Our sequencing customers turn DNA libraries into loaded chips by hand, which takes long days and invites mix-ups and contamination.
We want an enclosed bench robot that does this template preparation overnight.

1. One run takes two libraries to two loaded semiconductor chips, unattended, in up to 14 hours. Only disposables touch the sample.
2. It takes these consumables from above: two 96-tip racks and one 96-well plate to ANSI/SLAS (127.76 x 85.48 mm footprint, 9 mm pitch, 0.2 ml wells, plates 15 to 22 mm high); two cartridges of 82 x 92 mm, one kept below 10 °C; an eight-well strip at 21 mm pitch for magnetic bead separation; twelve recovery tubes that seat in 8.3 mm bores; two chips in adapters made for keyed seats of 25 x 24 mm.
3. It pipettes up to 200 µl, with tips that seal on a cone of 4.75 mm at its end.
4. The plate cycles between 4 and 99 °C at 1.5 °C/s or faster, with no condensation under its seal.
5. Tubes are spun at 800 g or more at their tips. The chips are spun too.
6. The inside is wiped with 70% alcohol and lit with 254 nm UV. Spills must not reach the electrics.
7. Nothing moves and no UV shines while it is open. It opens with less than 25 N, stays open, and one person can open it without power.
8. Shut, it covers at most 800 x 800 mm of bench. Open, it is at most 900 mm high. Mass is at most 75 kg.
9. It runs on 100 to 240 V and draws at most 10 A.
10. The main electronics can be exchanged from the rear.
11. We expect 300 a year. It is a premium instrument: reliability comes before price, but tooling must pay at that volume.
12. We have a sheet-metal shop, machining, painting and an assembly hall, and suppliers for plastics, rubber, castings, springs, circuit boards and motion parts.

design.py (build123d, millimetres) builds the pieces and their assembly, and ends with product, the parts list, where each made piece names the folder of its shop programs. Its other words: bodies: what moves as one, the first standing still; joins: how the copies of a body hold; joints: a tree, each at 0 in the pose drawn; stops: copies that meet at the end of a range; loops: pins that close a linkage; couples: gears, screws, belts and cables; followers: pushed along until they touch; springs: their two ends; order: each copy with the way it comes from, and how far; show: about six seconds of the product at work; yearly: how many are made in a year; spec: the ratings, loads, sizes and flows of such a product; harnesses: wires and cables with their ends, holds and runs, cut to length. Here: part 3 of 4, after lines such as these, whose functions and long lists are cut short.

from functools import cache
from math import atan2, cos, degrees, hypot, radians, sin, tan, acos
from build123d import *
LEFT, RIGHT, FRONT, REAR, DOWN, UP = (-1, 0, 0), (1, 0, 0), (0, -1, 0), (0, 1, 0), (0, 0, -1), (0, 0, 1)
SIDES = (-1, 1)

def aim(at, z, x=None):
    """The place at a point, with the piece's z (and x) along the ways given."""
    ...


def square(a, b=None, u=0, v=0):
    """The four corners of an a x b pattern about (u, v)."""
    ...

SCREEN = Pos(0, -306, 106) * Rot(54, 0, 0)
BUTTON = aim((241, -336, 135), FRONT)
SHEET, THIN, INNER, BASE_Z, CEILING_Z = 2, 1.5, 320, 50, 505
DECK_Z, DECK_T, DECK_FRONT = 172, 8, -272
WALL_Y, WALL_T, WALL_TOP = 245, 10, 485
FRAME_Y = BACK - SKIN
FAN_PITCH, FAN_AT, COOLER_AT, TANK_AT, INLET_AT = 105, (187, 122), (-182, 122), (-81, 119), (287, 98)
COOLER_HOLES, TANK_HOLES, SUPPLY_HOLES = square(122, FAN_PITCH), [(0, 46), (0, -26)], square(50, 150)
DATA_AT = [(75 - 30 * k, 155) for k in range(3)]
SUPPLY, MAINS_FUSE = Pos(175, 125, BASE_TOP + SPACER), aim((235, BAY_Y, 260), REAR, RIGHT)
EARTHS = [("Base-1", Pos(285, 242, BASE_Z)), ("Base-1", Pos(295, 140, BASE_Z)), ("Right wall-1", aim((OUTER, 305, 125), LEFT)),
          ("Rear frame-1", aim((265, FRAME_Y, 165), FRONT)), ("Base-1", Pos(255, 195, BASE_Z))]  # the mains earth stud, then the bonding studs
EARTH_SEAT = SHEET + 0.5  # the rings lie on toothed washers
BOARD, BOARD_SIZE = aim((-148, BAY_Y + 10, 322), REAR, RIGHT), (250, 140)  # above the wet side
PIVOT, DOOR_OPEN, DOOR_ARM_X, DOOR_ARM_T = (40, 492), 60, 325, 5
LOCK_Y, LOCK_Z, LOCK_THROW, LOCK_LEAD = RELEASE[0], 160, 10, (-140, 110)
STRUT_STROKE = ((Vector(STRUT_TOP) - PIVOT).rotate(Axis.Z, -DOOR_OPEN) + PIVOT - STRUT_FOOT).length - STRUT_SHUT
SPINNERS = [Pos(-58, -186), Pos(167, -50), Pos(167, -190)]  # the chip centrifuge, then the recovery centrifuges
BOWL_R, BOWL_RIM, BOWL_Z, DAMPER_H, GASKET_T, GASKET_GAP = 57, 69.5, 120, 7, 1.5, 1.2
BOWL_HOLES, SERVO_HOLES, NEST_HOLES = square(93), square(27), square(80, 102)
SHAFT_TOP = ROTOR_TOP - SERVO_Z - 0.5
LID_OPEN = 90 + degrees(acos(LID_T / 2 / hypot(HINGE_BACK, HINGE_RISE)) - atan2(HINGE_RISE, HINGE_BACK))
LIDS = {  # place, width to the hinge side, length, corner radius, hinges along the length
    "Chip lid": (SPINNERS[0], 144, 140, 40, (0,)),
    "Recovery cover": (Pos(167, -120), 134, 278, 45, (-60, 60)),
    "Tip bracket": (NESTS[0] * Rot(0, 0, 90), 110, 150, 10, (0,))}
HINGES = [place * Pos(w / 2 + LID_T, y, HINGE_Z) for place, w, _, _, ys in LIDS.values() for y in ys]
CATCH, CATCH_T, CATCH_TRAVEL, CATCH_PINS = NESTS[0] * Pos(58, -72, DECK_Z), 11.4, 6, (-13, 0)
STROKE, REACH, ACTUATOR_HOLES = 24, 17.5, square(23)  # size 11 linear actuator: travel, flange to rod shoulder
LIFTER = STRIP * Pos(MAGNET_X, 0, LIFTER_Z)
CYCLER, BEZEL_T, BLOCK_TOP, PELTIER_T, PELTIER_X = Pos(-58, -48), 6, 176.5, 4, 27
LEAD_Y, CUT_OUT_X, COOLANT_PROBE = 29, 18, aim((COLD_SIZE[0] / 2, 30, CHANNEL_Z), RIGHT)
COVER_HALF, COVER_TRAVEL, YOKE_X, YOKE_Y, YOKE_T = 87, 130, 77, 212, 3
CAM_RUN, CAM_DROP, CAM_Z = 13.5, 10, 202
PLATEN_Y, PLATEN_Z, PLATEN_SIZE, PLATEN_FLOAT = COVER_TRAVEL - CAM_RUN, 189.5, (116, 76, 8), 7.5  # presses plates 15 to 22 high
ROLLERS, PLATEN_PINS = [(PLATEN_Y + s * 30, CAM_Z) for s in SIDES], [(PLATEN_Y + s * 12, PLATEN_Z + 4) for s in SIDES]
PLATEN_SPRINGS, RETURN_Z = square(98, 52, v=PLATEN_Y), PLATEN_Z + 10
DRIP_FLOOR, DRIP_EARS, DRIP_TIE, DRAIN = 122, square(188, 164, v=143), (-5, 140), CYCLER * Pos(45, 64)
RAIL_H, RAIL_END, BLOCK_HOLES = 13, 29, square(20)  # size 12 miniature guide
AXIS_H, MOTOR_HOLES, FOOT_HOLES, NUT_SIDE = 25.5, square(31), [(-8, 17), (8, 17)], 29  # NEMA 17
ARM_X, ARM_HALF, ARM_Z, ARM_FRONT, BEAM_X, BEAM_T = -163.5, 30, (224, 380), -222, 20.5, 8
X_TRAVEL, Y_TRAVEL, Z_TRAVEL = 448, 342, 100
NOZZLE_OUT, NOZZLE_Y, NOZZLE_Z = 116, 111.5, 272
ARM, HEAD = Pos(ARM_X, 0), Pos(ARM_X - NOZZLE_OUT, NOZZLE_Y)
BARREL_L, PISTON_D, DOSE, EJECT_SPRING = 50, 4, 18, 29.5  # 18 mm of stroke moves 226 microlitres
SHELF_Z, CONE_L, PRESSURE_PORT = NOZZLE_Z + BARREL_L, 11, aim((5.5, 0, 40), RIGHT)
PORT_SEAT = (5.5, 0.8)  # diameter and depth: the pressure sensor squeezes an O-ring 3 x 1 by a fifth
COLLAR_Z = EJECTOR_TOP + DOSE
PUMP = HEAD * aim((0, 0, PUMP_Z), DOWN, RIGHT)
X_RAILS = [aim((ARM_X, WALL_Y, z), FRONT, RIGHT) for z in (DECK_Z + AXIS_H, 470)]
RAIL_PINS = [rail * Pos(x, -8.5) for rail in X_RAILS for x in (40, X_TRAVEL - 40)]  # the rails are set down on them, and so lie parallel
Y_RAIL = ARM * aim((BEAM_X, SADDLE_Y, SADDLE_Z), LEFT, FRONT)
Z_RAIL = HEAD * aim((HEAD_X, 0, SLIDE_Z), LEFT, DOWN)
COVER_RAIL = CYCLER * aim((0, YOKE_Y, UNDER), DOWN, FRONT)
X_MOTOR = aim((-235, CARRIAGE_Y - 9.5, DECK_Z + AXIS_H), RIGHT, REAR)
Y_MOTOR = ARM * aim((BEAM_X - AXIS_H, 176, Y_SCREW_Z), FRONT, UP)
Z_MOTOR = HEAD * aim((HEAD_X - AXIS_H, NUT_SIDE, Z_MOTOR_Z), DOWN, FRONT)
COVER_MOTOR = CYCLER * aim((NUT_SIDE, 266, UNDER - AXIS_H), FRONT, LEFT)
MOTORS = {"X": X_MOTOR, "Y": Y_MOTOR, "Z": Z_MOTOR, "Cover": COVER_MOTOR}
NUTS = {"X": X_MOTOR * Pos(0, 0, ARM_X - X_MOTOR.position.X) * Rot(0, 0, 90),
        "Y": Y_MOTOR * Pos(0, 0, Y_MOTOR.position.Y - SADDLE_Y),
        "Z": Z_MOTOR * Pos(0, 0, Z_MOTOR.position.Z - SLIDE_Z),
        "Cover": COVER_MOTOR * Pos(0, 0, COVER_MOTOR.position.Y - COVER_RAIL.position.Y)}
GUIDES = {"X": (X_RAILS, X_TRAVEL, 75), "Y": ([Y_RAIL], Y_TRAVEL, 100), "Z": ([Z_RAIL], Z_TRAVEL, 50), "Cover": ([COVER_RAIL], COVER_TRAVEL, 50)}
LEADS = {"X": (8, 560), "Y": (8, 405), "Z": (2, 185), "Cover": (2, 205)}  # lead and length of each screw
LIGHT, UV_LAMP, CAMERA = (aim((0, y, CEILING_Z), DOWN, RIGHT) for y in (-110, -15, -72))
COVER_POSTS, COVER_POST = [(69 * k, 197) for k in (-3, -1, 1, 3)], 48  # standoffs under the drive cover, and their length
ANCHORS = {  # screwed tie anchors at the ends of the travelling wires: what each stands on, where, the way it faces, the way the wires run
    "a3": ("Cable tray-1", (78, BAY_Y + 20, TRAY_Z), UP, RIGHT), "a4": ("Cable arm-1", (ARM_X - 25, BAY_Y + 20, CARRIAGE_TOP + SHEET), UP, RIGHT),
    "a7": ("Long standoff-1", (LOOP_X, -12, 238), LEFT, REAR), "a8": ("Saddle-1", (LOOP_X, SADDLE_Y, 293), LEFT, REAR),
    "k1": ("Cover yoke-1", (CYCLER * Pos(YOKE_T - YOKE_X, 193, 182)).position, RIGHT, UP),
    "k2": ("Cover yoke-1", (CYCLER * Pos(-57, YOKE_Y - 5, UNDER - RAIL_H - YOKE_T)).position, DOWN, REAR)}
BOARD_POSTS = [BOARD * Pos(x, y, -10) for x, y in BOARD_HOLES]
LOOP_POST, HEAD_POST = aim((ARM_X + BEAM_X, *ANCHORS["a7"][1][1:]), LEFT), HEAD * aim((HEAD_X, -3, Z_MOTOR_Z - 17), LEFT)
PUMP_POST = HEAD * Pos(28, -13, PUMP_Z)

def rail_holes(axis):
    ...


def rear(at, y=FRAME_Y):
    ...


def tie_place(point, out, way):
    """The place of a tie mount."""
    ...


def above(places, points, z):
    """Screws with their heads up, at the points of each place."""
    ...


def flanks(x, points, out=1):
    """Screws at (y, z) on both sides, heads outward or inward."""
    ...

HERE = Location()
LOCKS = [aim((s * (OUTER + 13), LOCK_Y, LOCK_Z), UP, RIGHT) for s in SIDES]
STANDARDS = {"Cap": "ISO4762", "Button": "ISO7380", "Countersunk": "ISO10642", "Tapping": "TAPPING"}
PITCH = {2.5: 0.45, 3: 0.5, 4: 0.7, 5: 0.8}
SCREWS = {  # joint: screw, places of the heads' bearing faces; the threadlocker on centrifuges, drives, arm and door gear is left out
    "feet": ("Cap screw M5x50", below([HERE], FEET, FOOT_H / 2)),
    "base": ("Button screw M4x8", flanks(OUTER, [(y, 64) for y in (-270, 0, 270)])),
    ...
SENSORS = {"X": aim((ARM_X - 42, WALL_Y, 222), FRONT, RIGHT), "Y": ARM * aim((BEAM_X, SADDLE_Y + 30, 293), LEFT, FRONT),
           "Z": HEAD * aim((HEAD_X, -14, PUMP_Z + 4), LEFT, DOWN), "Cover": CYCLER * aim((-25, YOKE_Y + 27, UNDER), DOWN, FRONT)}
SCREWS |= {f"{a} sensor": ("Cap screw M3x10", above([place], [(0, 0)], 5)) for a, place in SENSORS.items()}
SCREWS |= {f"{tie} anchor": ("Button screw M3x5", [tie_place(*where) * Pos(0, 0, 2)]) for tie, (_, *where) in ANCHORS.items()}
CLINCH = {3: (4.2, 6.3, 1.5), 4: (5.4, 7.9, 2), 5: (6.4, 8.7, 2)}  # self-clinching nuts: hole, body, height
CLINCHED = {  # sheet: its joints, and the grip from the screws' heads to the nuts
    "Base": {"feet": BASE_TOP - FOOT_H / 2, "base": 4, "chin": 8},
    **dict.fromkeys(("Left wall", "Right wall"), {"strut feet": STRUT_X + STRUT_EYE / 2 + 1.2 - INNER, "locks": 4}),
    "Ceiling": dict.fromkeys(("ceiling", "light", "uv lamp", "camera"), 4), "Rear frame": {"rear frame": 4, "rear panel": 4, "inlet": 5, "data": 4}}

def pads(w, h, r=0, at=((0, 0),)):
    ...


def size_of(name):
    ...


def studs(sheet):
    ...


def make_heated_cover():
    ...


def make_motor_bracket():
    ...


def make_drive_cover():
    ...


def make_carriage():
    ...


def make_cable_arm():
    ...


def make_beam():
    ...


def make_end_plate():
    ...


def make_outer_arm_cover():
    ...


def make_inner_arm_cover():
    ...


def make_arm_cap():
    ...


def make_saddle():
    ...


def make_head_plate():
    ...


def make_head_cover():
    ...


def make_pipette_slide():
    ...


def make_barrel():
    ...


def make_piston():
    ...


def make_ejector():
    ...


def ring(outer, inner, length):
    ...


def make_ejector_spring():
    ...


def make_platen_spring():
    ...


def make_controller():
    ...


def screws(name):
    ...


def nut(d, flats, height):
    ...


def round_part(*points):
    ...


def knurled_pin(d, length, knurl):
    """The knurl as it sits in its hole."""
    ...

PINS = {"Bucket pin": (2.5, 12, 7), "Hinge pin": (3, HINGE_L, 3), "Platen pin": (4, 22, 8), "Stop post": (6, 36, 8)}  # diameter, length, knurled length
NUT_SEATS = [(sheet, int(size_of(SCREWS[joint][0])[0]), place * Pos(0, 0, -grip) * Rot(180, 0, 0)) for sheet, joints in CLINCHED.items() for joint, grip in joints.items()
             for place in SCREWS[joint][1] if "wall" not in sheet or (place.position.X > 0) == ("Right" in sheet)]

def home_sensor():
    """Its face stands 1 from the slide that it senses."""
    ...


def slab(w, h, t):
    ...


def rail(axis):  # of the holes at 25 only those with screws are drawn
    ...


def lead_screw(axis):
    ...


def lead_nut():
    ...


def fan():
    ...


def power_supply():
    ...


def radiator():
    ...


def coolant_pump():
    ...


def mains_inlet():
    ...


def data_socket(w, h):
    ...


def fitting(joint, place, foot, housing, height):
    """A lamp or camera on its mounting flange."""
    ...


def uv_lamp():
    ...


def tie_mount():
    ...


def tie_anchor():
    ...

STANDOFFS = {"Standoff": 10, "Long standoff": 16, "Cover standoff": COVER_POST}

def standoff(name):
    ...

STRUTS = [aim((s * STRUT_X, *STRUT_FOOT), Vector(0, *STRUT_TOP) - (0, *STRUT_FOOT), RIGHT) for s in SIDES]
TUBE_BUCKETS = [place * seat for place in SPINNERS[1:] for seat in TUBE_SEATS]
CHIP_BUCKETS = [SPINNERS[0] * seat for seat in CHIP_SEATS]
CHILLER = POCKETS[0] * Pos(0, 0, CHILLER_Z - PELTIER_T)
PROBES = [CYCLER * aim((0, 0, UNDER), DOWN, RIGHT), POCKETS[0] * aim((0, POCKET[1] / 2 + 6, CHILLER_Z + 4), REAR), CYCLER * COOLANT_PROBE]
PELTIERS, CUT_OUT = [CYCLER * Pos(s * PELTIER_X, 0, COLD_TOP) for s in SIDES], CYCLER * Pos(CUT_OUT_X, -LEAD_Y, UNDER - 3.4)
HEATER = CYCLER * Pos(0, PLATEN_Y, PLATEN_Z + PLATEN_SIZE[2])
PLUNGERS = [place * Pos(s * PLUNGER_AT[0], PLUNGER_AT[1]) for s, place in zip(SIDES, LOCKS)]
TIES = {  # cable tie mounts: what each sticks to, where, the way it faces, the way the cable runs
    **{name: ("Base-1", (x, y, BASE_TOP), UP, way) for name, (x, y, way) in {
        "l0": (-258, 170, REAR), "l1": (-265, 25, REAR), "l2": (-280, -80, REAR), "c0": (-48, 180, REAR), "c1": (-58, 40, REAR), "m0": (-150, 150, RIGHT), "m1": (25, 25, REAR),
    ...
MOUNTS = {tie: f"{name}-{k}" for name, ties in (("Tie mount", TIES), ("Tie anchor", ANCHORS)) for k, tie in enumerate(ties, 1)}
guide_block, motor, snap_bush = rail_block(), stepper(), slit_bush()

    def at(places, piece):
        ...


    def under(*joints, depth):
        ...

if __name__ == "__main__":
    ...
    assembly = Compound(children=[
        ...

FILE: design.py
        *at([CYCLER * place for place in flanks(PLATEN_SIZE[0] / 2 - 8, PLATEN_PINS)], knurled_pin(*PINS["Platen pin"])),  # Platen pin
        HEATER * slab(82, 70, 1.5),  # Heater mat-1
        *at(above([CYCLER], PLATEN_SPRINGS, PLATEN_Z + 2), make_platen_spring()),  # Platen spring
        CYCLER * make_heated_cover(),  # Heated cover-1
        *at(X_RAILS, rail("X")),  # X rail
        *at(above(RAIL_PINS, [(0, 0)], -9.5), ring(5, 0, 12)),  # Rail pin
        *at(X_RAILS, guide_block),  # X block
        Y_RAIL * rail("Y"),  # Y rail-1
        Y_RAIL * guide_block,  # Y block-1
        Z_RAIL * rail("Z"),  # Z rail-1
        Z_RAIL * guide_block,  # Z block-1
        COVER_RAIL * rail("Cover"),  # Cover rail-1
        COVER_RAIL * guide_block,  # Cover block-1
        X_MOTOR * motor,  # X motor-1
        X_MOTOR * lead_screw("X"),  # X lead screw-1
        Y_MOTOR * motor,  # Y motor-1
        Y_MOTOR * lead_screw("Y"),  # Y lead screw-1
        Z_MOTOR * motor,  # Z motor-1
        Z_MOTOR * lead_screw("Z"),  # Z lead screw-1
        COVER_MOTOR * motor,  # Cover motor-1
        COVER_MOTOR * lead_screw("Cover"),  # Cover lead screw-1
        *at(MOTORS.values(), make_motor_bracket()),  # Motor bracket
        *at(NUTS.values(), lead_nut()),  # Lead nut
        *at(under("Y nut", depth=19.4), nut(3, 5.5, 2.4)),  # Nut M3
        *at([X_MOTOR * Pos(0, 0, INNER - X_MOTOR.position.X), Y_MOTOR * Pos(0, 0, Y_MOTOR.position.Y - ARM_FRONT)], snap_bush),  # Clip bearing
        *at(SENSORS.values(), home_sensor()),  # Home sensor
        HERE * make_drive_cover(),  # Drive cover-1
        *at(above([HERE], COVER_POSTS, DECK_Z), standoff("Cover standoff")),  # Cover standoff
        ARM * make_carriage(),  # Carriage-1
        ARM * make_cable_arm(),  # Cable arm-1
        ARM * make_beam(),  # Beam-1
        ARM * make_end_plate(),  # End plate-1
        ARM * make_outer_arm_cover(),  # Outer arm cover-1
        ARM * make_inner_arm_cover(),  # Inner arm cover-1
        ARM * make_arm_cap(),  # Arm cap-1
        ARM * make_saddle(),  # Saddle-1
        HEAD * make_head_plate(),  # Head plate-1
        HEAD * make_head_cover(),  # Head cover-1
        HEAD * make_pipette_slide(),  # Pipette slide-1
        HEAD * Pos(0, 0, NOZZLE_Z) * make_barrel(),  # Barrel-1
        HEAD * Pos(0, 0, NOZZLE_Z) * PRESSURE_PORT * round_part((1, -3), (3, -3), (3, 0), (9, 0), (9, 14), (0, 14), (0, 2), (1, 2)),  # Pressure sensor-1
        HEAD * Pos(0, 0, NOZZLE_Z) * PRESSURE_PORT * Pos(0, 0, -PORT_SEAT[1] / 2) * Torus(2, 0.5),  # Port seal-1
        HEAD * Pos(0, 0, SHELF_Z - 1) * Torus(2.65, 0.75),  # Piston seal-1
        HEAD * Pos(0, 0, COLLAR_Z) * make_piston(),  # Piston-1
        HEAD * make_ejector(),  # Ejector-1
        HEAD * Pos(0, 0, SHELF_Z + YOKE_T) * make_ejector_spring(),  # Ejector spring-1
        SUPPLY * power_supply(),  # Power supply-1
        *at([place for _, place in EARTHS], ring(4, 0, 12)),  # Earth stud
        *at([place * Pos(0, 0, SHEET) for _, place in EARTHS] + under("deck earth", depth=1.5), ring(8, 4.3, EARTH_SEAT - SHEET)),  # Toothed washer
        *at([place * Pos(0, 0, EARTH_SEAT + 1) for _, place in EARTHS], nut(4, 7, 3.2) + ring(6.6, 4, 5)),  # Earth nut
        BOARD * make_controller(),  # Controller-1
        *at([*BOARD_POSTS, HEAD_POST], standoff("Standoff")),  # Standoff
        *at([LOOP_POST, PUMP_POST], standoff("Long standoff")),  # Long standoff
        MAINS_FUSE * fitting("mains fuse", MAINS_FUSE, pads(34, 12, 3), pads(18, 44, 2), 20),  # Mains fuse-1
        rear(FAN_AT, FRAME_Y - SHEET) * fan(),  # Rear fan-1
        rear(COOLER_AT, FRAME_Y - SHEET) * radiator(),  # Radiator-1
        rear(TANK_AT, FRAME_Y - SHEET) * coolant_pump(),  # Coolant pump-1
        rear(INLET_AT) * mains_inlet(),  # Mains inlet-1
        rear(DATA_AT[0]) * data_socket(12, 11),  # Network socket-1
        *at(map(rear, DATA_AT[1:]), data_socket(12.5, 5.2)),  # USB socket
        LIGHT * fitting("light", LIGHT, pads(500, 16), pads(476, 16), 9),  # Chamber light-1
        UV_LAMP * uv_lamp(),  # UV lamp-1
        CAMERA * fitting("camera", CAMERA, pads(30, 48, 3), pads(30, 30, 3), 20),  # Camera-1
        *at([tie_place(*where) for _, *where in TIES.values()], tie_mount()),  # Tie mount
        *at([tie_place(*where) for _, *where in ANCHORS.values()], tie_anchor()),  # Tie anchor
        *screws("Cap screw M2.5x6"),  # Cap screw M2.5x6
        *screws("Cap screw M3x6"),  # Cap screw M3x6
        *screws("Cap screw M3x8"),  # Cap screw M3x8
        *screws("Cap screw M3x10"),  # Cap screw M3x10
        *screws("Cap screw M3x12"),  # Cap screw M3x12
        *screws("Cap screw M3x20"),  # Cap screw M3x20
        *screws("Cap screw M3x30"),  # Cap screw M3x30
        *screws("Cap screw M4x10"),  # Cap screw M4x10
        *screws("Cap screw M4x16"),  # Cap screw M4x16
        *screws("Cap screw M4x20"),  # Cap screw M4x20
        *screws("Cap screw M5x50"),  # Cap screw M5x50
        *screws("Button screw M3x5"),  # Button screw M3x5
        *screws("Button screw M3x6"),  # Button screw M3x6
        *screws("Button screw M3x8"),  # Button screw M3x8
        *screws("Button screw M4x6"),  # Button screw M4x6
        *screws("Button screw M4x8"),  # Button screw M4x8
        *screws("Button screw M4x10"),  # Button screw M4x10
        *screws("Button screw M4x12"),  # Button screw M4x12
        *screws("Button screw M5x20"),  # Button screw M5x20
        *screws("Button screw M5x30"),  # Button screw M5x30
        *screws("Countersunk screw M3x10"),  # Countersunk screw M3x10
        *screws("Countersunk screw M3x20"),  # Countersunk screw M3x20
        *screws("Countersunk screw M4x16"),  # Countersunk screw M4x16
        *screws("Countersunk screw M4x25"),  # Countersunk screw M4x25
        *screws("Tapping screw 2.9x9.5"),  # Tapping screw 2.9x9.5
        *screws("Tapping screw 4.2x13"),  # Tapping screw 4.2x13
    ])


def every(name, count, first=1):
    return [f"{name}-{k}" for k in range(first, first + count)]


def screw_copies(*joints):
    """The name and place of each screw of these joints."""
    listed = [(joint, name, place) for joint, (name, places) in SCREWS.items() for place in places]
    return {f"{name}-{sum(s[1] == name for s in listed[:k + 1])}": place for k, (joint, name, place) in enumerate(listed) if joint in joints}


def put(way, travel, *copies):
    return {"put": list(copies), "from": list(way), "travel": travel}


def drive(*joints, side=0):
    """Steps that drive the screws of these joints."""
    steps = {}
    for joint in joints:
        for name, place in screw_copies(joint).items():
            if place.position.X * side >= 0:
                way = tuple(round(v, 5) for v in place.z_axis.direction)
                steps.setdefault((joint, way), put(way, size_of(SCREWS[joint][0])[1] + 6))["put"].append(name)
    return list(steps.values())


def reach(joint):
    """Screws that are driven from inside, through the door's window or the rear frame's."""
    return [{"put": [name], "path": [list(place.z_axis.direction * 41), [0, 0, 380 - place.position.Z], [0, 150 if place.position.Y > WALL_Y else -450, 0]]}
            for name, place in screw_copies(joint).items()]


def fix_rail(axis):
    """The block is pushed along to uncover the first screw of its rail."""
    rails, travel, _ = GUIDES[axis]
    (step,), count = drive(f"{axis} rail"), len(rail_holes(axis))
    first, aside = step["put"][::count], dict.fromkeys(every(f"{axis} block", len(rails)), list(rails[0].x_axis.direction * travel / 2))
    return [*[put(step["from"], 40, f"{axis} rail-{k + 1}", f"{axis} block-{k + 1}") for k in range(len(rails))],
            step | {"put": [name for name in step["put"] if name not in first]}, step | {"put": first, "aside": aside}]


def clinch_copies(sheet):
    """The name and place of each nut that is clinched in a sheet."""
    return {f"Clinch nut M{d}-{sum(seat[1] == d for seat in NUT_SEATS[:k + 1])}": place for k, (host, d, place) in enumerate(NUT_SEATS) if host == sheet}


def press_in(sheet):
    return [put(place.z_axis.direction * s, 13, name) for s, copies in ((1, clinch_copies(sheet)), (-1, studs(sheet))) for name, place in copies.items()]


def stick(*hosts):
    return [put(TIES[ties[0]][2], 12, *map(MOUNTS.get, ties)) for host in hosts for ties in [[tie for tie in TIES if TIES[tie][0] == f"{host}-1"]]]


def anchor(*ties):
    return [step for tie in ties for step in (put(ANCHORS[tie][2], 10, MOUNTS[tie]), *drive(f"{tie} anchor"))]


def group(name, way, travel, first, *steps):
    return [{"group": name, "steps": [{"put": first}, *steps]}, put(way, travel, "@" + name)]


def both(travel, name, first=1, out=1):
    """A left and a right copy, each from its own side."""
    return [put((s * out, 0, 0), travel, f"{name}-{first + k}") for k, s in enumerate(SIDES)]


def screw_drive(axis, way):
    """The Y nut would hide its bracket's screws, and is run on after them."""
    k, out, length = list(MOTORS).index(axis) + 1, MOTORS[axis].z_axis.direction, LEADS[axis][1] + 5
    run_on = [put(out, length, f"Lead nut-{k}")]
    early, late = ([], run_on) if axis == "Y" else (run_on, [])
    return [*group(f"{axis} drive", way, length, [f"{axis} motor-1", f"{axis} lead screw-1"], put(out, length, f"Motor bracket-{k}"), *drive(f"{axis} motor"), *early),
            *drive(f"{axis} bracket"), *late]


def joint(name, kind, on, place, axis=UP, span=None, **more):
    """A joint that moves the body of its own name, at a place and along one of its axes."""
    way = (place * Pos(axis)).position - place.position
    return {"name": name, "type": kind, "on": on, "moves": name, "at": list(place.position), "axis": list(way), **({"range": span} if span else {}), **more}


WHITE, LINER, BLUE, GREY = "#deded4 paint", "#e9dfe1 paint", "#12165a paint", "#3a3d40 paint"
MADE = [
    ("cast polyurethane", WHITE, ["Top cover", "Left panel", "Right panel", "Skirt", "Chin", "Door shell"]),
    ("cast polyurethane", BLUE, ["Door trim", "Fascia trim"]),
    ("cast polyurethane", GREY, ["Door frame", "Fascia"]),
    ("cast polyurethane", LINER, ["Tip nest", "Pocket jacket", "Heated cover", "Arm cap", "Head cover", "Drip tray"]),
    ("PC", "clear", ["Pane"]),
    ("PC", "#e9dfe1 plastic", ["Chip lid", "Recovery cover", "Tip bracket"]),
    ("acetal (POM)", "grey plastic", ["Tip catch"]),
    ("PA6-GF30", "black plastic", ["Tube bucket"]),
    ("rubber EPDM", "black rubber", ["Bowl gasket", "Motor boot", "Nest gasket"]),
    ("foam", "grey rubber", ["Block seal"]),
    ("phenolic laminate", "#6b4a2b plastic", ["Platen carrier"]),
    ("steel DC01", LINER, ["Left wall", "Right wall", "Ceiling", "Drive cover"]),
    ("steel DC01", WHITE, ["Base", "Rear frame"]),
    ("steel DC01", "zinc steel", ["Cable tray", "Cable arm", "End plate", "Lifter plate", "Pipette slide"]),
    ("mild steel S235", "zinc steel", ["Door arm", "Motor bracket", "Cover yoke"]),
    ("aluminium 5052-H32", WHITE, ["Rear panel"]),
    ("aluminium 5052-H32", LINER, ["Outer arm cover", "Inner arm cover"]),
    ("aluminium 3003-H14", "black anodised aluminium", ["Bowl"]),
    ("aluminium tooling plate", LINER, ["Deck", "Back wall"]),
    ("aluminium tooling plate", "#8d8a8c paint", ["Cycler bezel"]),
    ("aluminium 6061-T6", "aluminium", ["Carriage", "Beam", "Saddle", "Head plate", "Cartridge pocket", "Strip holder", "Magnet bar", "Platen", "Hinge block", "Chip bucket",
                                        "Cold plate", "Deck post"]),
    ("aluminium 6061-T6", "black anodised aluminium", ["Thermal block", "Chip rotor", "Recovery rotor"]),
    ("brass C360", "brass", ["Pivot bush", "Strut bush", "Anchor bush"]),
    ("stainless steel 303", "stainless steel", ["Barrel", "Piston", "Guide post"]),
    ("stainless steel 304", "stainless steel", ["Ejector", "Ejector spring", "Return spring"]),
    ("spring steel", "zinc steel", ["Platen spring"]),
    ("stainless spring steel 301", "stainless steel", ["Bracket spring"]),
    ("FR4", "green", ["Controller"])]


def threads(d, start, end, at=((0, 0),), male=False, pitch=None):
    return {"threads": [{"male": male, "d": d, "pitch": pitch or PITCH[d], "from": [*xy, start], "to": [*xy, end]} for xy in at]}


STEPPERS = {a: f"stepper motor NEMA 17 x 34, 1 A, 0.28 Nm, with plain-ended lead screw Tr8x{lead} x {length}" for a, (lead, length) in LEADS.items()}
STRUT, SWITCH = "damped gas spring strut 80 N, 19 x 8, stroke 78, with end lock that a short lift releases", "lit push switch 19 mm, momentary, 3 N"
SERVO = "brushless servo motor 57 mm, 24 V 30 W, 4000 rpm, with encoder and RS-485 drive that shorts the windings when power or enable fails"
ACTUATOR = "captive linear actuator, size 11 stepper, stroke 24, 0.5 A, 90 N, with home switch"
LOCK = "solenoid latch 24 V 8 W with spring bolt and plunger door switch, {} hand"
UNITS = {  # what it is, finish, grams
    "Foot": ("rubber foot 30 x 10 with steel washer, for M5", "black rubber", 8),
    "Touchscreen computer": ("7 inch open-frame touchscreen computer 24 V 15 W", "#5a6068 plastic", 450),
    "Power switch": (SWITCH, "chrome", 18), "Power button": (SWITCH, "#3c78f0 plastic", 2), "Switch nut": ("panel nut M19x1", "chrome", 4),
    "Gas strut": (STRUT, "black paint", 95), "Gas strut rod": (STRUT, "chrome", 50),
    **{f"{hand} lock{part}": (LOCK.format(hand.lower()), "zinc steel", grams) for hand in ("Left", "Right") for part, grams in (("", 120), (" bolt", 30), (" plunger", 1))},
    "Grommet": ("nylon snap bushing 10 x 8", "white plastic", 1), "Clip bearing": ("polymer clip bearing 8 x 10", "grey plastic", 1),
    "Tip rack": ("tip rack, 96 x 200 microlitres, SBS", "#d8d0d0 plastic", 45),
    "Shoulder screw": ("shoulder screw 4 x 12, M3, stainless", "stainless steel", 2), "Ball plunger": ("ball plunger M5x6, 15 N, stainless", "stainless steel", 0.7),
    "Wave washer": ("light wave spring washer 4.3 x 9, stainless, 5 N at 0.6", "stainless steel", 0.1),
    "Chiller Peltier": ("edge-sealed Peltier module 40 x 40 x 4, 24 V 60 W", "white", 22),
    "Cycler Peltier": ("edge-sealed cycling Peltier module 50 x 50 x 4 with graphite pads, 12 V 120 W", "white", 40),
    "Water block": ("liquid cold plate 40 x 40 with ears and push-in fittings", "aluminium", 50), "Thermistor": ("NTC thermistor probe 10k, 2 x 10", "stainless steel", 0.2),
    "Heater mat": ("self-adhesive silicone heater mat 82 x 70, 24 V 60 W with thermistor, thermostat and thermal fuse", "#b5482a rubber", 14),
    "Thermal cut-out": ("radial thermal fuse 8.5 x 7.5 x 3.4, 125 C, 15 A", "white", 1), "Chiller cut-out": ("bimetal thermal cut-out 16 x 7 x 4, opens at 60 C, 5 A", "white", 1),
    "Rotor washer": ("serrated contact washer NF E 25-511 L, M4", "stainless steel", 1), "Rotor screw": ("knurled thumb screw DIN 464 M4x10, stainless", "stainless steel", 8),
    "Damper": ("rubber mount 6 x 7 with M3 stud and socket", "black rubber", 1), "Deck seal": ("self-adhesive EPDM foam tape 6 x 1.5", "black rubber", 1),
    "Hose elbow": ("push-in elbow M10x1 for hose 6, with sealing ring", "chrome", 16), "Screw plug": ("screw plug DIN 906 M10x1 with sealant, stainless", "stainless steel", 4),
    "Spacer": ("steel spacer 7 x 4.2 x 4", "zinc steel", 0.8), "Post sleeve": ("PTFE plain bush 6 x 8 x 22", "white plastic", 1),
    "Cam roller": ("miniature cam follower 6 x 4 with M3 stud, stainless", "stainless steel", 1.2), "Threaded insert": ("self-tapping brass insert M4, 6.5 x 8", "brass", 1.2),
    "Toothed washer": ("toothed lock washer DIN 6798 A, M4", "zinc steel", 0.1), "Mains fuse": ("covered fuse holder 5 x 20 with fuse T10A 250 V", "black plastic", 15),
    **{name: (f"male-female standoff M3x{length}, brass", "brass", round(0.2 * length)) for name, length in STANDOFFS.items()},
    "Tie anchor": ("screw-on cable tie anchor 9 x 14", "white plastic", 0.4),
    "Disc spring stack": ("disc springs 8 x 3.2 x 0.5, five pairs, 700 N at 5.25", "blackened steel", 1.7),
    **{name: (f"pin {d} x {length} with straight-knurled end, stainless", "stainless steel", round(0.0062 * d * d * length, 1)) for name, (d, length, _) in PINS.items()},
    "Servo motor": (SERVO, "black paint", 450), "Servo shaft": (SERVO, "steel", 40), "Actuator": (ACTUATOR, "black paint", 110), "Actuator rod": (ACTUATOR, "steel", 8),
    "Rear fan": ("fan 120 x 25 with M4 inserts, 24 V 4 W", "black plastic", 160),
    **{f"{a} {part}": (f"stainless linear guide MGN12H x {travel + 2 * RAIL_END} with end stops", "stainless steel", grams)
       for a, (_, travel, _) in GUIDES.items() for part, grams in (("rail", round(0.65 * (travel + 2 * RAIL_END))), ("block", 54))},
    **{f"{a} motor": (name, "black paint", 220) for a, name in STEPPERS.items()},
    **{f"{a} lead screw": (name, "stainless steel", round(0.32 * LEADS[a][1])) for a, name in STEPPERS.items()},
    "Lead nut": ("anti-backlash acetal nut block Tr8, with the lead of its screw", "black plastic", 14),
    "Home sensor": ("inductive proximity sensor, block, range 4 on steel and 1.6 on aluminium, 24 V NPN", "black plastic", 8),
    "Pressure sensor": ("miniature pressure sensor 100 kPa with M3 port, 24 V, output 0.5 to 2.5 V", "black plastic", 3),

    "Power supply": ("enclosed power supply 100-240 V to 24 V 600 W, with fan and terminal cover", "aluminium", 1100),
    "Radiator": ("liquid radiator 120 with fan 24 V 4 W", "black paint", 420),
    "Coolant pump": ("coolant pump and tank 24 V 8 W with sight glass and quick couplings", "chrome", 380),
    "Mains inlet": ("mains inlet IEC 60320 C14 with filter, 10 A", "black plastic", 60),
    "Network socket": ("panel coupler RJ45", "grey plastic", 15), "USB socket": ("panel coupler USB-A", "black plastic", 15),
    "Chamber light": ("LED light bar 500, 24 V 6 W", "white", 90), "UV lamp": ("UV-C lamp 254 nm T5 in fitting with ballast, 24 V 16 W", "white", 220),
    "Tie mount": ("self-adhesive cable tie mount 12 x 12", "white plastic", 0.3), "Camera": ("USB barcode camera with lens, 5 V 1 W", "dark grey plastic", 35)}
STOCK = {"Washer M5": "ISO7089 M5", "Lock nut M5": "ISO7040 M5", "Nut M3": "ISO4032 M3", "Earth nut": "ISO10511 M4", "Earth stud": "STUD M4x12", "Rail pin": "ISO2338 5x12",
         "Sealing washer": "NYLON M4", "Lid bumper": "FOOT 8x1.5", "Door bumper": "FOOT 10x2", "Magnet": "MAGNET 6x3", "Piston seal": "ORING 3.8x1.5", "Port seal": "ORING 3x1",
         **{f"Clinch nut M{d}": f"CLINCH M{d}" for d in CLINCH}, **{name: f"{STANDARDS[name.split()[0]]} {name.split()[-1]}" for name, _ in SCREWS.values()}}
PIECES = {name: {"folder": name.lower().replace(" ", "_"), "material": material, "finish": finish} for material, finish, names in MADE for name in names}
PIECES |= {name: {"bought": what, "finish": finish, "grams": grams} for name, (what, finish, grams) in UNITS.items()} | {name: {"bought": what} for name, what in STOCK.items()}
for piece, more in {
    "Tip rack": {"prop": True, "material": "PP"}, **dict.fromkeys(("Grommet", "Clip bearing"), {"flexible": True, "material": "PA6"}),
    "Lead nut": threads(8, -10, 10, pitch=2), **{f"{a} lead screw": threads(8, 3, length - 10, male=True, pitch=2) for a, (_, length) in LEADS.items()},
    **{f"{a} motor": threads(3, 0, -5, MOTOR_HOLES) for a in MOTORS}, **{f"{a} block": threads(3, RAIL_H, RAIL_H - 3.5, BLOCK_HOLES) for a in GUIDES},
    "Actuator": threads(2.5, 0, -4, ACTUATOR_HOLES), "Actuator rod": threads(3, REACH, REACH + 5, male=True), "Servo motor": threads(4, 0, -8, SERVO_HOLES),
    "Servo shaft": threads(4, SHAFT_TOP, SHAFT_TOP - 11), "Power supply": threads(4, 0, 5.1, SUPPLY_HOLES), "Radiator": threads(4, 0, -7.1, COOLER_HOLES),
    "Coolant pump": threads(3, 0, -4.8, TANK_HOLES), "Rear fan": threads(4, 0, -10, square(FAN_PITCH)), "Power switch": threads(19, 0, -30, male=True, pitch=1),
    "Switch nut": threads(19, 0, 3, pitch=1), "Shoulder screw": threads(3, 0, -5, male=True), "Ball plunger": threads(5, 0, 6, male=True),
    "Rotor screw": threads(4, 0, -10, male=True), "Cam roller": threads(3, 0, -6, male=True), "Pressure sensor": threads(3, 0, -3, male=True),
    "Hose elbow": threads(10, 0, -6, male=True, pitch=1), "Screw plug": threads(10, 0, -8, male=True, pitch=1), "Threaded insert": threads(4, 0, 8),
    "Damper": threads(3, DAMPER_H, 3.2), **{name: threads(3, length, 3) for name, length in STANDOFFS.items()},
    "Deck seal": {"material": "foam"}, "Post sleeve": {"material": "PTFE"}}.items():
    PIECES[piece] |= more
for piece, stud in {"Threaded insert": threads(6.5, 0, 8, male=True, pitch=-0.75), "Damper": threads(3, 0, -4.5, male=True),
                    **dict.fromkeys(STANDOFFS, threads(3, 0, -6, male=True))}.items():
    PIECES[piece]["threads"] += stud["threads"]

ROTORS = {"chip rotor": "Chip rotor-1", "rear rotor": "Recovery rotor-1", "front rotor": "Recovery rotor-2"}
BUCKETS = [(f"tube bucket {k + 1}", f"Tube bucket-{k + 1}", list(ROTORS)[1 + k // 6], place) for k, place in enumerate(TUBE_BUCKETS)]
BUCKETS += [(f"chip bucket {k + 1}", f"Chip bucket-{k + 1}", "chip rotor", place) for k, place in enumerate(CHIP_BUCKETS)]
LID_HINGES = {"Chip lid": [1], "Recovery cover": [2, 3], "Tip bracket": [4]}
SLIDES = {"X": ("arm", "frame"), "Y": ("head", "arm"), "Z": ("pipette", "head"), "Cover": ("cover", "frame")}  # body, and what it rides on


def turns(**mm):
    """The motor angles that give these travels."""
    return {f"{axis} screw": 360 * travel / LEADS[axis][0] for axis, travel in mm.items()}


BODIES = {
    "frame": ["Base-1"],
    "door": ["Door shell-1", "Door frame-1", "Door trim-1", "Pane-1", *every("Door arm", 2), *every("Strut bush", 2), *every("Washer M5", 2, 3), *every("Door bumper", 2),
             *every("Threaded insert", 4), *screw_copies("door arms", "strut tops")],
    **{f"{hand.lower()} {name}": [copy] for k, hand in enumerate(("Left", "Right"), 1)
       for name, copy in (("strut", f"Gas strut-{k}"), ("strut rod", f"Gas strut rod-{k}"), ("bolt", f"{hand} lock bolt-1"), ("plunger", f"{hand} lock plunger-1"))},
    "button": ["Power button-1"], "tip catch": ["Tip catch-1"],
    **{f"{a} screw": [f"{a} lead screw-1"] for a in MOTORS},
    "arm": ["Carriage-1", *every("X block", 2), "Lead nut-1", "Cable arm-1", "Beam-1", "Y rail-1", "Y motor-1", "Motor bracket-2", "End plate-1", "Clip bearing-2", "Home sensor-2",
            "Outer arm cover-1", "Inner arm cover-1", "Arm cap-1", "Long standoff-1",
            *screw_copies("X block", "X nut", "beam", "cable arm", "Y rail", "Y motor", "Y bracket", "Y sensor", "end plate", "outer cover", "inner cover", "arm cap")],
    "head": ["Saddle-1", "Y block-1", "Lead nut-2", *every("Nut M3", 2), "Head plate-1", "Z rail-1", "Z motor-1", "Motor bracket-3", "Home sensor-3", "Head cover-1", "Standoff-7",
             *screw_copies("Y block", "Y nut", "head plate", "Z rail", "Z motor", "Z bracket", "Z sensor", "head cover")],
    "pipette": ["Pipette slide-1", "Z block-1", "Lead nut-3", "Barrel-1", "Pressure sensor-1", "Port seal-1", "Piston seal-1", "Actuator-2", "Long standoff-2",
                *screw_copies("Z block", "Z nut", "pump", "barrel")],
    "piston": ["Piston-1", "Actuator rod-2"], "ejector": ["Ejector-1", "Ejector spring-1"],
    "cover": ["Cover yoke-1", "Cover block-1", "Lead nut-4", "Heated cover-1", "Return spring-1", *screw_copies("Cover block", "Cover nut", "heated cover")],
    "carrier": ["Platen carrier-1", *every("Cam roller", 4), *every("Platen spring", 4)], "platen": ["Platen-1", "Heater mat-1", *every("Platen pin", 4)],
    "magnets": ["Magnet bar-1", "Actuator rod-1", *every("Magnet", 8)],
    **{name: [copy, f"Servo shaft-{k}", f"Rotor washer-{k}", f"Rotor screw-{k}"] for k, (name, copy) in enumerate(ROTORS.items(), 1)},
    **{name: [copy, *every("Bucket pin", 2 * ("chip" in name), 2 * int(copy[-1]) - 1)] for name, copy, _, _ in BUCKETS},
    **{name.lower(): [f"{name}-1", f"Lid bumper-{k}"] for k, name in enumerate(LIDS, 1)}}
for copies in BODIES.values():
    copies += [copy for tie, (host, *_) in (TIES | ANCHORS).items() if host in copies for copy in (MOUNTS[tie], *screw_copies(f"{tie} anchor"))]
UNLOCKED = {"left bolt": LOCK_THROW, "right bolt": LOCK_THROW}
OPENED = UNLOCKED | {"door": DOOR_OPEN}
ASIDE = OPENED | turns(X=X_TRAVEL)
JOINTS = [
    joint("door", "hinge", "frame", Pos(0, *PIVOT), LEFT, [0, DOOR_OPEN], after=UNLOCKED, holds_by=["Gas strut-1", "Gas strut rod-1"]),
    *[j for hand, strut, latch, feeler in zip(("left", "right"), STRUTS, LOCKS, PLUNGERS) for j in (
        joint(f"{hand} strut rod", "hinge", "frame", strut, RIGHT), joint(f"{hand} strut", "slide", f"{hand} strut rod", strut, UP, [0, STRUT_STROKE]),
        joint(f"{hand} bolt", "slide", "frame", latch, DOWN, [0, LOCK_THROW]), joint(f"{hand} plunger", "slide", "frame", feeler, UP, [-1, 3]))],
    joint("button", "slide", "frame", BUTTON, DOWN, [0, 1.5]),
    *[j for a, (name, on) in SLIDES.items() for (place, *_), travel, _ in [GUIDES[a]] for j in (
        joint(f"{a} screw", "hinge", on, MOTORS[a], DOWN, [0, 360 * travel / LEADS[a][0]]), joint(name, "slide", on, place, RIGHT, [0, travel]))],
    joint("piston", "slide", "pipette", PUMP, UP, [0, STROKE], holds_by=["Actuator-2", "Actuator rod-2"]),
    joint("ejector", "slide", "pipette", PUMP, UP, [0, STROKE - DOSE]),
    joint("carrier", "slide", "cover", CYCLER * aim((0, PLATEN_Y, CAM_Z), (0, CAM_RUN, -CAM_DROP)), UP, [0, hypot(CAM_RUN, CAM_DROP)]),
    joint("platen", "slide", "carrier", CYCLER * Pos(0, PLATEN_Y, PLATEN_Z), UP, [0, PLATEN_FLOAT]),
    joint("magnets", "slide", "frame", LIFTER, UP, [0, STROKE], holds_by=["Actuator-1", "Actuator rod-1"]),
    *[joint(name, "hinge", "frame", place * Pos(0, 0, BOWL_Z)) for name, place in zip(ROTORS, SPINNERS)],
    *[joint(name, "hinge", on, place, FRONT, [0, 90], lifts_off=True) for name, _, on, place in BUCKETS],
    *[joint(name.lower(), "hinge", "frame", HINGES[ks[0] - 1], REAR, [0, LID_OPEN],
            **{"after": ASIDE | {"tip catch": CATCH_TRAVEL}, "holds_by": ["Tip catch-1", "Tip bracket-1"]} if name == "Tip bracket" else {"after": OPENED})
      for name, ks in LID_HINGES.items()],
    joint("tip catch", "slide", "frame", CATCH, FRONT, [0, CATCH_TRAVEL], after=ASIDE, holds_by=["Wave washer-1", "Tip catch-1"])]
STOPS = [("door", 0, "Door bumper-1", "Fascia-1"), ("door", DOOR_OPEN, "Gas strut rod-1", "Gas strut-1"), ("ejector", 0, "Ejector-1", "Barrel-1"),
         ("carrier", 0, "Cam roller-1", "Cover yoke-1"), ("platen", 0, "Platen pin-1", "Platen carrier-1"), ("platen", PLATEN_FLOAT, "Heater mat-1", "Platen carrier-1"),
         *[(name, end, f"{a} block-1", f"{a} rail-1") for a, (name, _) in SLIDES.items() for end in (0, GUIDES[a][1])],
         *[(name, end, f"Actuator rod-{k}", f"Actuator-{k}") for k, name in enumerate(("magnets", "piston"), 1) for end in (0, STROKE)],
         *[(name, end, copy, ROTORS[on]) for name, copy, on, _ in BUCKETS for end in (0, 90)],
         *[(name.lower(), LID_OPEN, f"{name}-1", f"Hinge block-{ks[0]}") for name, ks in LID_HINGES.items()],
         *[(name.lower(), 0, f"Lid bumper-{k}", "Deck-1") for k, name in enumerate(LIDS, 1)],
         *[("tip catch", end, "Tip catch-1", "Shoulder screw-1") for end in (0, CATCH_TRAVEL)]]
JOINS = [
    ["Door frame-1", "Door shell-1", "glue"], ["Door trim-1", "Door frame-1", "glue"], ["Pane-1", "Door frame-1", "glue"], ["Fascia-1", "Chin-1", "glue"],
    ["Fascia trim-1", "Fascia-1", "glue"], ["Heater mat-1", "Platen-1", "glue"], ["Thermistor-1", "Thermal block-1", "glue"], ["Thermistor-2", "Cartridge pocket-1", "glue"],
    ["Thermistor-3", "Cold plate-1", "glue"], ["Thermal cut-out-1", "Thermal block-1", "glue"], ["Chiller cut-out-1", "Water block-1", "glue"], ["Deck seal-1", "Deck-1", "glue"],
    ["Tip rack-1", "Tip nest-2", "rests"], *[[MOUNTS[tie], TIES[tie][0], "glue"] for tie in TIES],
    *[[copy, f"{sheet}-1", "press"] for sheet in CLINCHED for copy in clinch_copies(sheet) | studs(sheet)],
    ["Clip bearing-1", "Right wall-1", "snap"], ["Clip bearing-2", "End plate-1", "snap"], ["Grommet-3", "Base-1", "snap"],
    *[j for k, wall in enumerate(("Left wall-1", "Right wall-1"), 1) for j in (
        [f"Grommet-{k}", wall, "snap"], [f"Door bumper-{k}", "Door frame-1", "glue"], [f"Stop post-{k}", "Deck-1", "press"], [f"Post sleeve-{k}", f"Stop post-{k}", "press"],
        [f"Cartridge pocket-{k}", f"Pocket jacket-{k}", "glue"])],
    *[j for k, name in enumerate(LIDS, 1) for j in ([f"Lid bumper-{k}", f"{name}-1", "glue"], [f"Bowl gasket-{k}", f"Bowl-{k}", "glue"])],
    *[j for k in range(1, 5) for j in ([f"Hinge pin-{k}", f"Hinge block-{k}", "press"], [f"Platen pin-{k}", "Platen-1", "press"], [f"Rail pin-{k}", "Back wall-1", "press"],
                                       [f"Bucket pin-{k}", f"Chip bucket-{(k + 1) // 2}", "press"])],
    *[[copy, "Magnet bar-1", "glue"] for copy in every("Magnet", 8)]]

STATION_STEPS = [
    put(UP, 20, *every("Stop post", 2)), put(DOWN, 20, *every("Nest gasket", 2)), put(DOWN, 20, *every("Tip nest", 2)), *drive("nests"),
    *[step for k in (1, 2) for step in group(f"pocket {k}", DOWN, 50, [f"Cartridge pocket-{k}"], *both(12, "Ball plunger", 2 * k - 1), put(DOWN, 50, f"Pocket jacket-{k}"))],
    *drive("jackets"), put(REAR, 18, "Thermistor-2"), put(DOWN, 20, "Chiller Peltier-1"), put(DOWN, 20, "Water block-1"), *drive("chiller"), put(DOWN, 10, "Chiller cut-out-1"),
    put(DOWN, 15, *every("Damper", 12)), *[step for k in (1, 2, 3) for step in group(f"bowl {k}", DOWN, 60, [f"Bowl-{k}"], put(UP, 15, f"Bowl gasket-{k}"))], *drive("bowls"),
    put(DOWN, 30, *every("Motor boot", 3)), *[put(DOWN, 50, f"Servo motor-{k}", f"Servo shaft-{k}") for k in (1, 2, 3)], put(UP, 60, *every("Sealing washer", 12)), *drive("servos"),
    put(UP, 40, *ROTORS.values()), put(UP, 25, *every("Rotor washer", 3)), put(UP, 30, *every("Rotor screw", 3)), put(UP, 50, *every("Tube bucket", 12)),
    *[step for k, s in enumerate(SIDES, 1) for step in group(f"bucket {k}", UP, 40, [f"Chip bucket-{k}"], *both(12, "Bucket pin", 2 * k - 1, s))],
    put(UP, 40, "Strip holder-1"), put(DOWN, 60, *every("Guide post", 2)), *drive("strip"),
    *group("lifter", DOWN, 80, ["Actuator-1", "Actuator rod-1"], put(UP, 30, "Lifter plate-1"), *drive("lifter"), put(UP, 12, "Magnet bar-1"), put(LEFT, 15, *every("Magnet", 8))),
    *drive("lifter plate"),
    *group("cycler", DOWN, 80, ["Cold plate-1"], put(LEFT, 10, *every("Hose elbow", 2)), put(FRONT, 12, "Screw plug-1"), put(RIGHT, 15, "Thermistor-3"),
           put(UP, 10, *every("Cycler Peltier", 2), *every("Spacer", 4)), put(UP, 10, "Block seal-1"),
           *group("block", UP, 15, ["Thermal block-1"], put(DOWN, 15, "Thermistor-1", "Thermal cut-out-1")), put(DOWN, 40, *every("Disc spring stack", 6)), *drive("block")),
    put(UP, 35, "Cycler bezel-1"), *drive("bezel"), put(UP, 30, *every("Post sleeve", 2)),
    *fix_rail("Cover"), put(DOWN, 30, "Home sensor-4"), *drive("Cover sensor"),
    put(DOWN, 100, "Cover yoke-1"), *anchor("k1", "k2"), *drive("Cover block"), *screw_drive("Cover", DOWN), *drive("Cover nut"),
    *group("carrier", UP, 30, ["Platen carrier-1"], put(DOWN, 20, *every("Platen spring", 4)), *group("platen", DOWN, 25, ["Platen-1"], put(UP, 15, "Heater mat-1")),
           put(LEFT, 30, *every("Platen pin", 2)), put(RIGHT, 30, *every("Platen pin", 2, 3))),
    put(LEFT, 15, *every("Cam roller", 2)), put(RIGHT, 15, *every("Cam roller", 2, 3)), put(REAR, 10, "Return spring-1"),
    put(UP, 40, "Heated cover-1"), *drive("heated cover"), put(DOWN, 50, "Drip tray-1"), *drive("drip tray"), put(UP, 70, "Tip rack-1"),
    *[step for k, (name, ks) in enumerate(LID_HINGES.items(), 1) for step in group(
        name, UP, 50, [f"{name}-1"], put(DOWN, 5, f"Lid bumper-{k}"), *[put(REAR, 15, "Bracket spring-1")] * (name == "Tip bracket"),
        put(HINGES[ks[0] - 1].x_axis.direction, 20, *[f"Hinge block-{n}" for n in ks]), *[put(HINGES[n - 1].y_axis.direction, 45, f"Hinge pin-{n}") for n in ks])],
    *drive("hinges"), put(UP, 20, "Tip catch-1"), put(UP, 10, *every("Wave washer", 2)), put(UP, 25, *every("Shoulder screw", 2))]
PIPETTE_STEPS = [
    *group("nozzle", LEFT, 60, ["Barrel-1"], put(UP, 6, "Piston seal-1"), put(RIGHT, 6, "Port seal-1"), put(RIGHT, 10, "Pressure sensor-1"),
           {"put": ["Ejector-1"], "path": [[0, 0, -12], [-30, 0, 0]]}),
    *drive("barrel"), put(FRONT, 30, "Ejector spring-1"), *group("pump", UP, 95, ["Actuator-2", "Actuator rod-2"], put(DOWN, 10, "Piston-1")), *drive("pump"),
    put(UP, 10, "Long standoff-2")]
ARM_STEPS = [
    put(FRONT, 20, "Beam-1"), *drive("beam"), *fix_rail("Y"), put(LEFT, 50, "Home sensor-2"), *drive("Y sensor"), *screw_drive("Y", LEFT),
    put(UP, 100, "Saddle-1"), *drive("Y block"), put(FRONT, 30, *every("Nut M3", 2)), *drive("Y nut"),
    *group("end plate", FRONT, 20, ["End plate-1"], put(REAR, 10, "Clip bearing-2")), *drive("end plate"), put(UP, 10, "Cable arm-1"), *drive("cable arm"),
    put(LEFT, 12, "Long standoff-1"), *anchor("a4", "a7", "a8"), *stick("Carriage", "Beam", "Saddle"),
    *group("head plate", LEFT, 30, ["Head plate-1"], *stick("Head plate"), put(LEFT, 12, "Standoff-7")), *drive("head plate"),
    *fix_rail("Z"), put(LEFT, 30, "Home sensor-3"), *drive("Z sensor"), *screw_drive("Z", LEFT),
    *group("pipette", FRONT, 80, ["Pipette slide-1"], *PIPETTE_STEPS), *drive("Z block", "Z nut")]


def wall_steps(hand, side, *bushes):
    return [*group(f"{hand.lower()} wall", (side, 0, 0), 30, [f"{hand} wall-1"], *press_in(f"{hand} wall"), put((-side, 0, 0), 10, *bushes), *stick(f"{hand} wall"),
                   put((side, 0, 0), 20, f"{hand} lock-1", f"{hand} lock bolt-1", f"{hand} lock plunger-1"), *drive("locks", side=side)),
            *drive("base", "deck", "back wall", side=side)]


ORDER = [
    {"put": ["Base-1"]}, *press_in("Base"), *stick("Base"), put(UP, 10, "Grommet-3", *every("Spacer", 4, 5)), put(UP, 30, "Power supply-1"), *drive("supply"),
    *group("deck", UP, 460, ["Deck-1"], *STATION_STEPS, put(UP, 30, "Back wall-1"), *drive("back wall foot"), put(FRONT, 15, *every("Rail pin", 4)), *fix_rail("X"),
           put(FRONT, 30, "Home sensor-1"), *drive("X sensor"), *group("arm", FRONT, 25, ["Carriage-1"], *ARM_STEPS), *drive("X block"), *screw_drive("X", LEFT), *drive("X nut"),
           put(REAR, 20, "Cable tray-1", "Mains fuse-1", *every("Standoff", 6)), *drive("tray", "mains fuse"), put(REAR, 30, "Controller-1"), *drive("board"),
           *stick("Back wall"), *anchor("a3"), put(DOWN, 20, *every("Deck post", 4)), *drive("post tops"), put(FRONT, 10, "Deck seal-1"),
           put(UP, 10, *every("Cover standoff", 4)), put(RIGHT, 650, "Drive cover-1"), *drive("drive cover")), *drive("post feet"),
    put(FRONT, 450, "Inner arm cover-1"), *drive("inner cover"), put(RIGHT, 60, "Outer arm cover-1"), *drive("outer cover"), put(FRONT, 40, "Arm cap-1"), *drive("arm cap"),
    put(UP, 270, "Head cover-1"), *drive("head cover"), *wall_steps("Left", -1, "Grommet-1"), *wall_steps("Right", 1, "Grommet-2", "Clip bearing-1"),
    *group("ceiling", UP, 40, ["Ceiling-1"], *press_in("Ceiling"), put(DOWN, 30, "Chamber light-1", "UV lamp-1", "Camera-1"),
           *drive("light", "uv lamp", "camera"), *stick("Ceiling")), *drive("ceiling"),
    *group("rear", REAR, 70, ["Rear frame-1"], *press_in("Rear frame"), put(FRONT, 40, "Rear fan-1", "Radiator-1", "Coolant pump-1"),
           put(REAR, 50, "Mains inlet-1", "Network socket-1", *every("USB socket", 2)),
           *drive("rear fan", "radiator", "tank", "inlet", "data")), *drive("rear frame"),
    *[{"put": [f"{name}-{k}"], "path": [list(lift), [255 - free.X, 0, 0], [0, 280 - free.Y, 0], [0, 0, 300 - free.Z], [0, 150, 0]]}
      for k, (_, place) in enumerate(EARTHS, 1) for lift in [place.z_axis.direction * 15] for free in [place.position + lift] for name in ("Toothed washer", "Earth nut")],
    put(REAR, 10, "Toothed washer-6"), *drive("deck earth"),
    *group("front", FRONT, 100, ["Chin-1"], *group(
        "fascia", FRONT, 100, ["Fascia-1"], put(-SCREEN.z_axis.direction, 25, "Touchscreen computer-1"), *drive("screen"), put(FRONT, 40, "Power switch-1", "Power button-1"),
        put(REAR, 30, "Switch nut-1"), put(FRONT, 20, "Fascia trim-1"))), *drive("chin", "fascia"),
    *group("door", UP, 400, ["Door shell-1"], put(RIGHT, 15, *every("Threaded insert", 2)), put(LEFT, 15, *every("Threaded insert", 2, 3)),
           put(FRONT, 80, "Door frame-1"), put(FRONT, 30, "Door trim-1"), put(DOWN, 10, *every("Door bumper", 2)),
           *both(30, "Door arm", out=-1), *drive("door arms"), *both(15, "Pivot bush", out=-1)),
    *both(10, "Washer M5"), *drive("pivots"), *both(15, "Lock nut M5", out=-1), *both(20, "Strut bush"), *both(20, "Anchor bush"),
    *[put((s, 0, 0), 25, f"Gas strut-{k}", f"Gas strut rod-{k}") for k, s in enumerate(SIDES, 1)], *both(10, "Washer M5", 3), *both(10, "Washer M5", 5), *drive("strut tops", "strut feet"),
    put(REAR, 650, "Skirt-1"), put(DOWN, 10, *every("Foot", 4)), *drive("feet"), put(LEFT, 50, "Left panel-1"), put(RIGHT, 50, "Right panel-1"), *reach("side panels"),
    put(UP, 120, "Top cover-1"), *reach("top cover"), put(REAR, 20, "Rear panel-1"), *drive("rear panel"), put(FRONT, 30, "Pane-1")]


# Wiring
def end(copy, at, out, by="lead", frame=HERE, **more):
    point = (frame * Pos(at)).position
    return {"on": copy, "by": by, "at": list(point), "out": list((frame * Pos(at) * Pos(out)).position - point), **more}


def coils(name):
    return [f"{name}_{k}" for k in ("A1", "A2", "B1", "B2")]


BUS = ["GND", "BUS_A", "BUS_B"]
FUSES = {"CHILLER": 4, "LOCKS": 2, "SERVO_1": 2, "PC": 1.5, "SERVO_2": 2, "SERVO_3": 2, "FANS": 1.5, "HEATER": 3, "CHAMBER": 1, "ARM": 0.5}  # amps; none exceeds its thinnest wire's
FEED = {name: f"+24V_{name}" for name in FUSES}
CABLE_D = {"4x0.14 cable": 3.6, "5x0.14 cable": 4, "6x0.14 cable": 4.5}
LOADS = {  # its end, its nets, wire size, amps
    "chiller cut-out": (end("Chiller cut-out-1", (8, 0, -16), RIGHT, frame=CHILLER, row=REAR), [FEED["CHILLER"], "CHILLER_IN"], "AWG22", 2.5),
    "chiller": (end("Chiller Peltier-1", (20, 14, 2), RIGHT, frame=CHILLER, row=REAR), ["CHILLER_IN", "CHILL"], "AWG22", 2.5),
    "pocket probe": (end("Thermistor-2", (0, 0, 0), UP, frame=PROBES[1]), ["T_POCKET", "GND"], "AWG28 PTFE", 0.01),
    **{f"{hand.lower()} lock": (end(f"{hand} lock-1", (0, 14, -48), REAR, "JST PH 4", place, row=RIGHT, fitted_in_place=True), [FEED["LOCKS"], "LOCK", *switch], "4x0.14 cable", 0.7)
       for hand, place, switch in zip(("Left", "Right"), LOCKS, ((FEED["LOCKS"], "DOOR_LOOP"), ("DOOR_LOOP", "SAFE")))},
    "coolant probe": (end("Thermistor-3", (0, 0, 0), UP, frame=PROBES[2]), ["T_COOLANT", "GND"], "AWG28 PTFE", 0.01),
    "block probe": (end("Thermistor-1", (0, 0, 0), UP, frame=PROBES[0], row=REAR), ["T_BLOCK", "GND"], "AWG28 PTFE", 0.01),
    **{f"servo {k}": (end(f"Servo motor-{k}", (28.5 * s, 0, BOWL_Z - 40), (s, 0, 0), frame=SPINNERS[k - 1]), [FEED[f"SERVO_{k}"], *BUS, "SAFE"], "5x0.14 cable", 1.2)
       for k, s in ((1, 1), (2, -1), (3, -1))},
    "lifter": (end("Actuator-1", (-14, -5, -20), LEFT, frame=LIFTER), [*coils("MAGNET"), "MAGNET_HOME", "GND"], "6x0.14 cable", 0.5),
    "computer": (end("Touchscreen computer-1", (-22, 10, -26), DOWN, "JST XH 4", SCREEN, row=RIGHT), [FEED["PC"], *BUS], "4x0.14 cable", 0.7),
    "button": (end("Power switch-1", (0, 0, -30), DOWN, frame=BUTTON), ["BUTTON", "GND", "BUTTON_LED", "GND"], "4x0.14 cable", 0.02),
    "radiator": (end("Radiator-1", (58, 22, -54), DOWN, frame=rear(COOLER_AT)), [FEED["FANS"], "COOL"], "AWG26", 0.2),
    "coolant pump": (end("Coolant pump-1", (8, 40, -48), DOWN, frame=rear(TANK_AT)), [FEED["FANS"], "COOL"], "AWG26", 0.4),
    "rear fan": (end("Rear fan-1", (-60, 40, -20), LEFT, frame=rear(FAN_AT)), [FEED["FANS"], "VENT"], "AWG26", 0.2),
    "cover motor": (end("Cover motor-1", (0, 12, -34), DOWN, frame=COVER_MOTOR), coils("COVER"), "4x0.14 cable", 1),
    "x motor": (end("X motor-1", (0, 0, -34), DOWN, frame=X_MOTOR), coils("X"), "4x0.14 cable", 1),
    "y motor": (end("Y motor-1", (-21, 10, -15), LEFT, frame=Y_MOTOR), coils("Y"), "AWG26 flex", 1),
    "z motor": (end("Z motor-1", (21, -8, -12), RIGHT, frame=Z_MOTOR), coils("Z"), "AWG26 flex", 1),
    "pump": (end("Actuator-2", (14, 0, -27), RIGHT, frame=PUMP), [*coils("PUMP"), "PUMP_HOME", "GND"], "AWG26 flex", 0.5),
    "pressure": (end("Pressure sensor-1", (0, 0, 14), UP, "PicoBlade 3", HEAD * Pos(0, 0, NOZZLE_Z) * PRESSURE_PORT, row=REAR), [FEED["ARM"], "GND", "PRESSURE"], "AWG26 flex", 0.02),
    **{f"{a.lower()} home": (end(f"Home sensor-{k}", (-4, 0, 2.5), LEFT, frame=SENSORS[a]), [FEED[fuse], "GND", f"{a.upper()}_HOME"], "AWG26 flex", 0.02)
       for k, (a, fuse) in enumerate(zip(SENSORS, ("CHAMBER", "ARM", "ARM", "FANS")), 1)},
    "light": (end("Chamber light-1", (-225, -8, 5), FRONT, "JST PH 2", LIGHT, row=RIGHT), [FEED["CHAMBER"], "LIGHT"], "AWG26", 0.3),
    "uv lamp": (end("UV lamp-1", (-270, 0, 9), LEFT, "JST XH 2", UV_LAMP, row=REAR), ["SAFE", "UV"], "AWG26", 0.7),
    "heater": (end("Heater mat-1", (-25, 35, 1), REAR, frame=HEATER, row=RIGHT), [FEED["HEATER"], "HEAT", "T_COVER", "GND"], "AWG24 flex", 2.5)}
PLUGS = {  # the controller's Micro-Fit headers: place, pins, loads
    "J3": ((-102, 57), 10, ["chiller cut-out", "chiller", "pocket probe", "left lock"]), "J4": ((-57, 57), 20, ["coolant probe", "block probe", "servo 1", "lifter", "computer"]),
    "J5": ((-21, 57), 18, ["servo 2", "servo 3", "right lock", "button"]), "J6": ((19, 57), 14, ["radiator", "coolant pump", "rear fan", "cover motor", "cover home"]),
    "J7": ((-95, -55), 12, ["x motor", "x home", "light", "uv lamp"]), "J8": ((70, -55), 24, ["y motor", "z motor", "pump", "y home", "z home", "pressure"]),
    "J9": ((42, 57), 4, ["heater"])}
TAILS = {  # the cycler's units in series; their plugs are crimped on under the cold plate
    "Peltier 1": (end("Cycler Peltier-1", (0, LEAD_Y, 0.5), DOWN, frame=PELTIERS[0], row=RIGHT), "TEC_A", "TEC_IN"),
    "Cut-out": (end("Thermal cut-out-1", (0, 0, 0), DOWN, frame=CUT_OUT, row=RIGHT), "TEC_IN", "TEC_OUT"),
    "Peltier 2": (end("Cycler Peltier-2", (0, LEAD_Y, 0.5), DOWN, frame=PELTIERS[1], row=RIGHT), "TEC_OUT", "TEC_B")}
POST_TIES = {"a10": ("Standoff-7", HEAD_POST.position + (-5, 0, 8), RIGHT), "a11": ("Long standoff-2", PUMP_POST.position + (0, 6, 13), UP),
             "k3": ("Drip tray-1", (CYCLER * Pos(*DRIP_TIE, DRIP_FLOOR + 8)).position, REAR)}  # ties round a post or bridge


def plug_pins(ref):
    return [(load, k, net) for load in PLUGS[ref][2] for k, net in enumerate(LOADS[load][1], 1)]
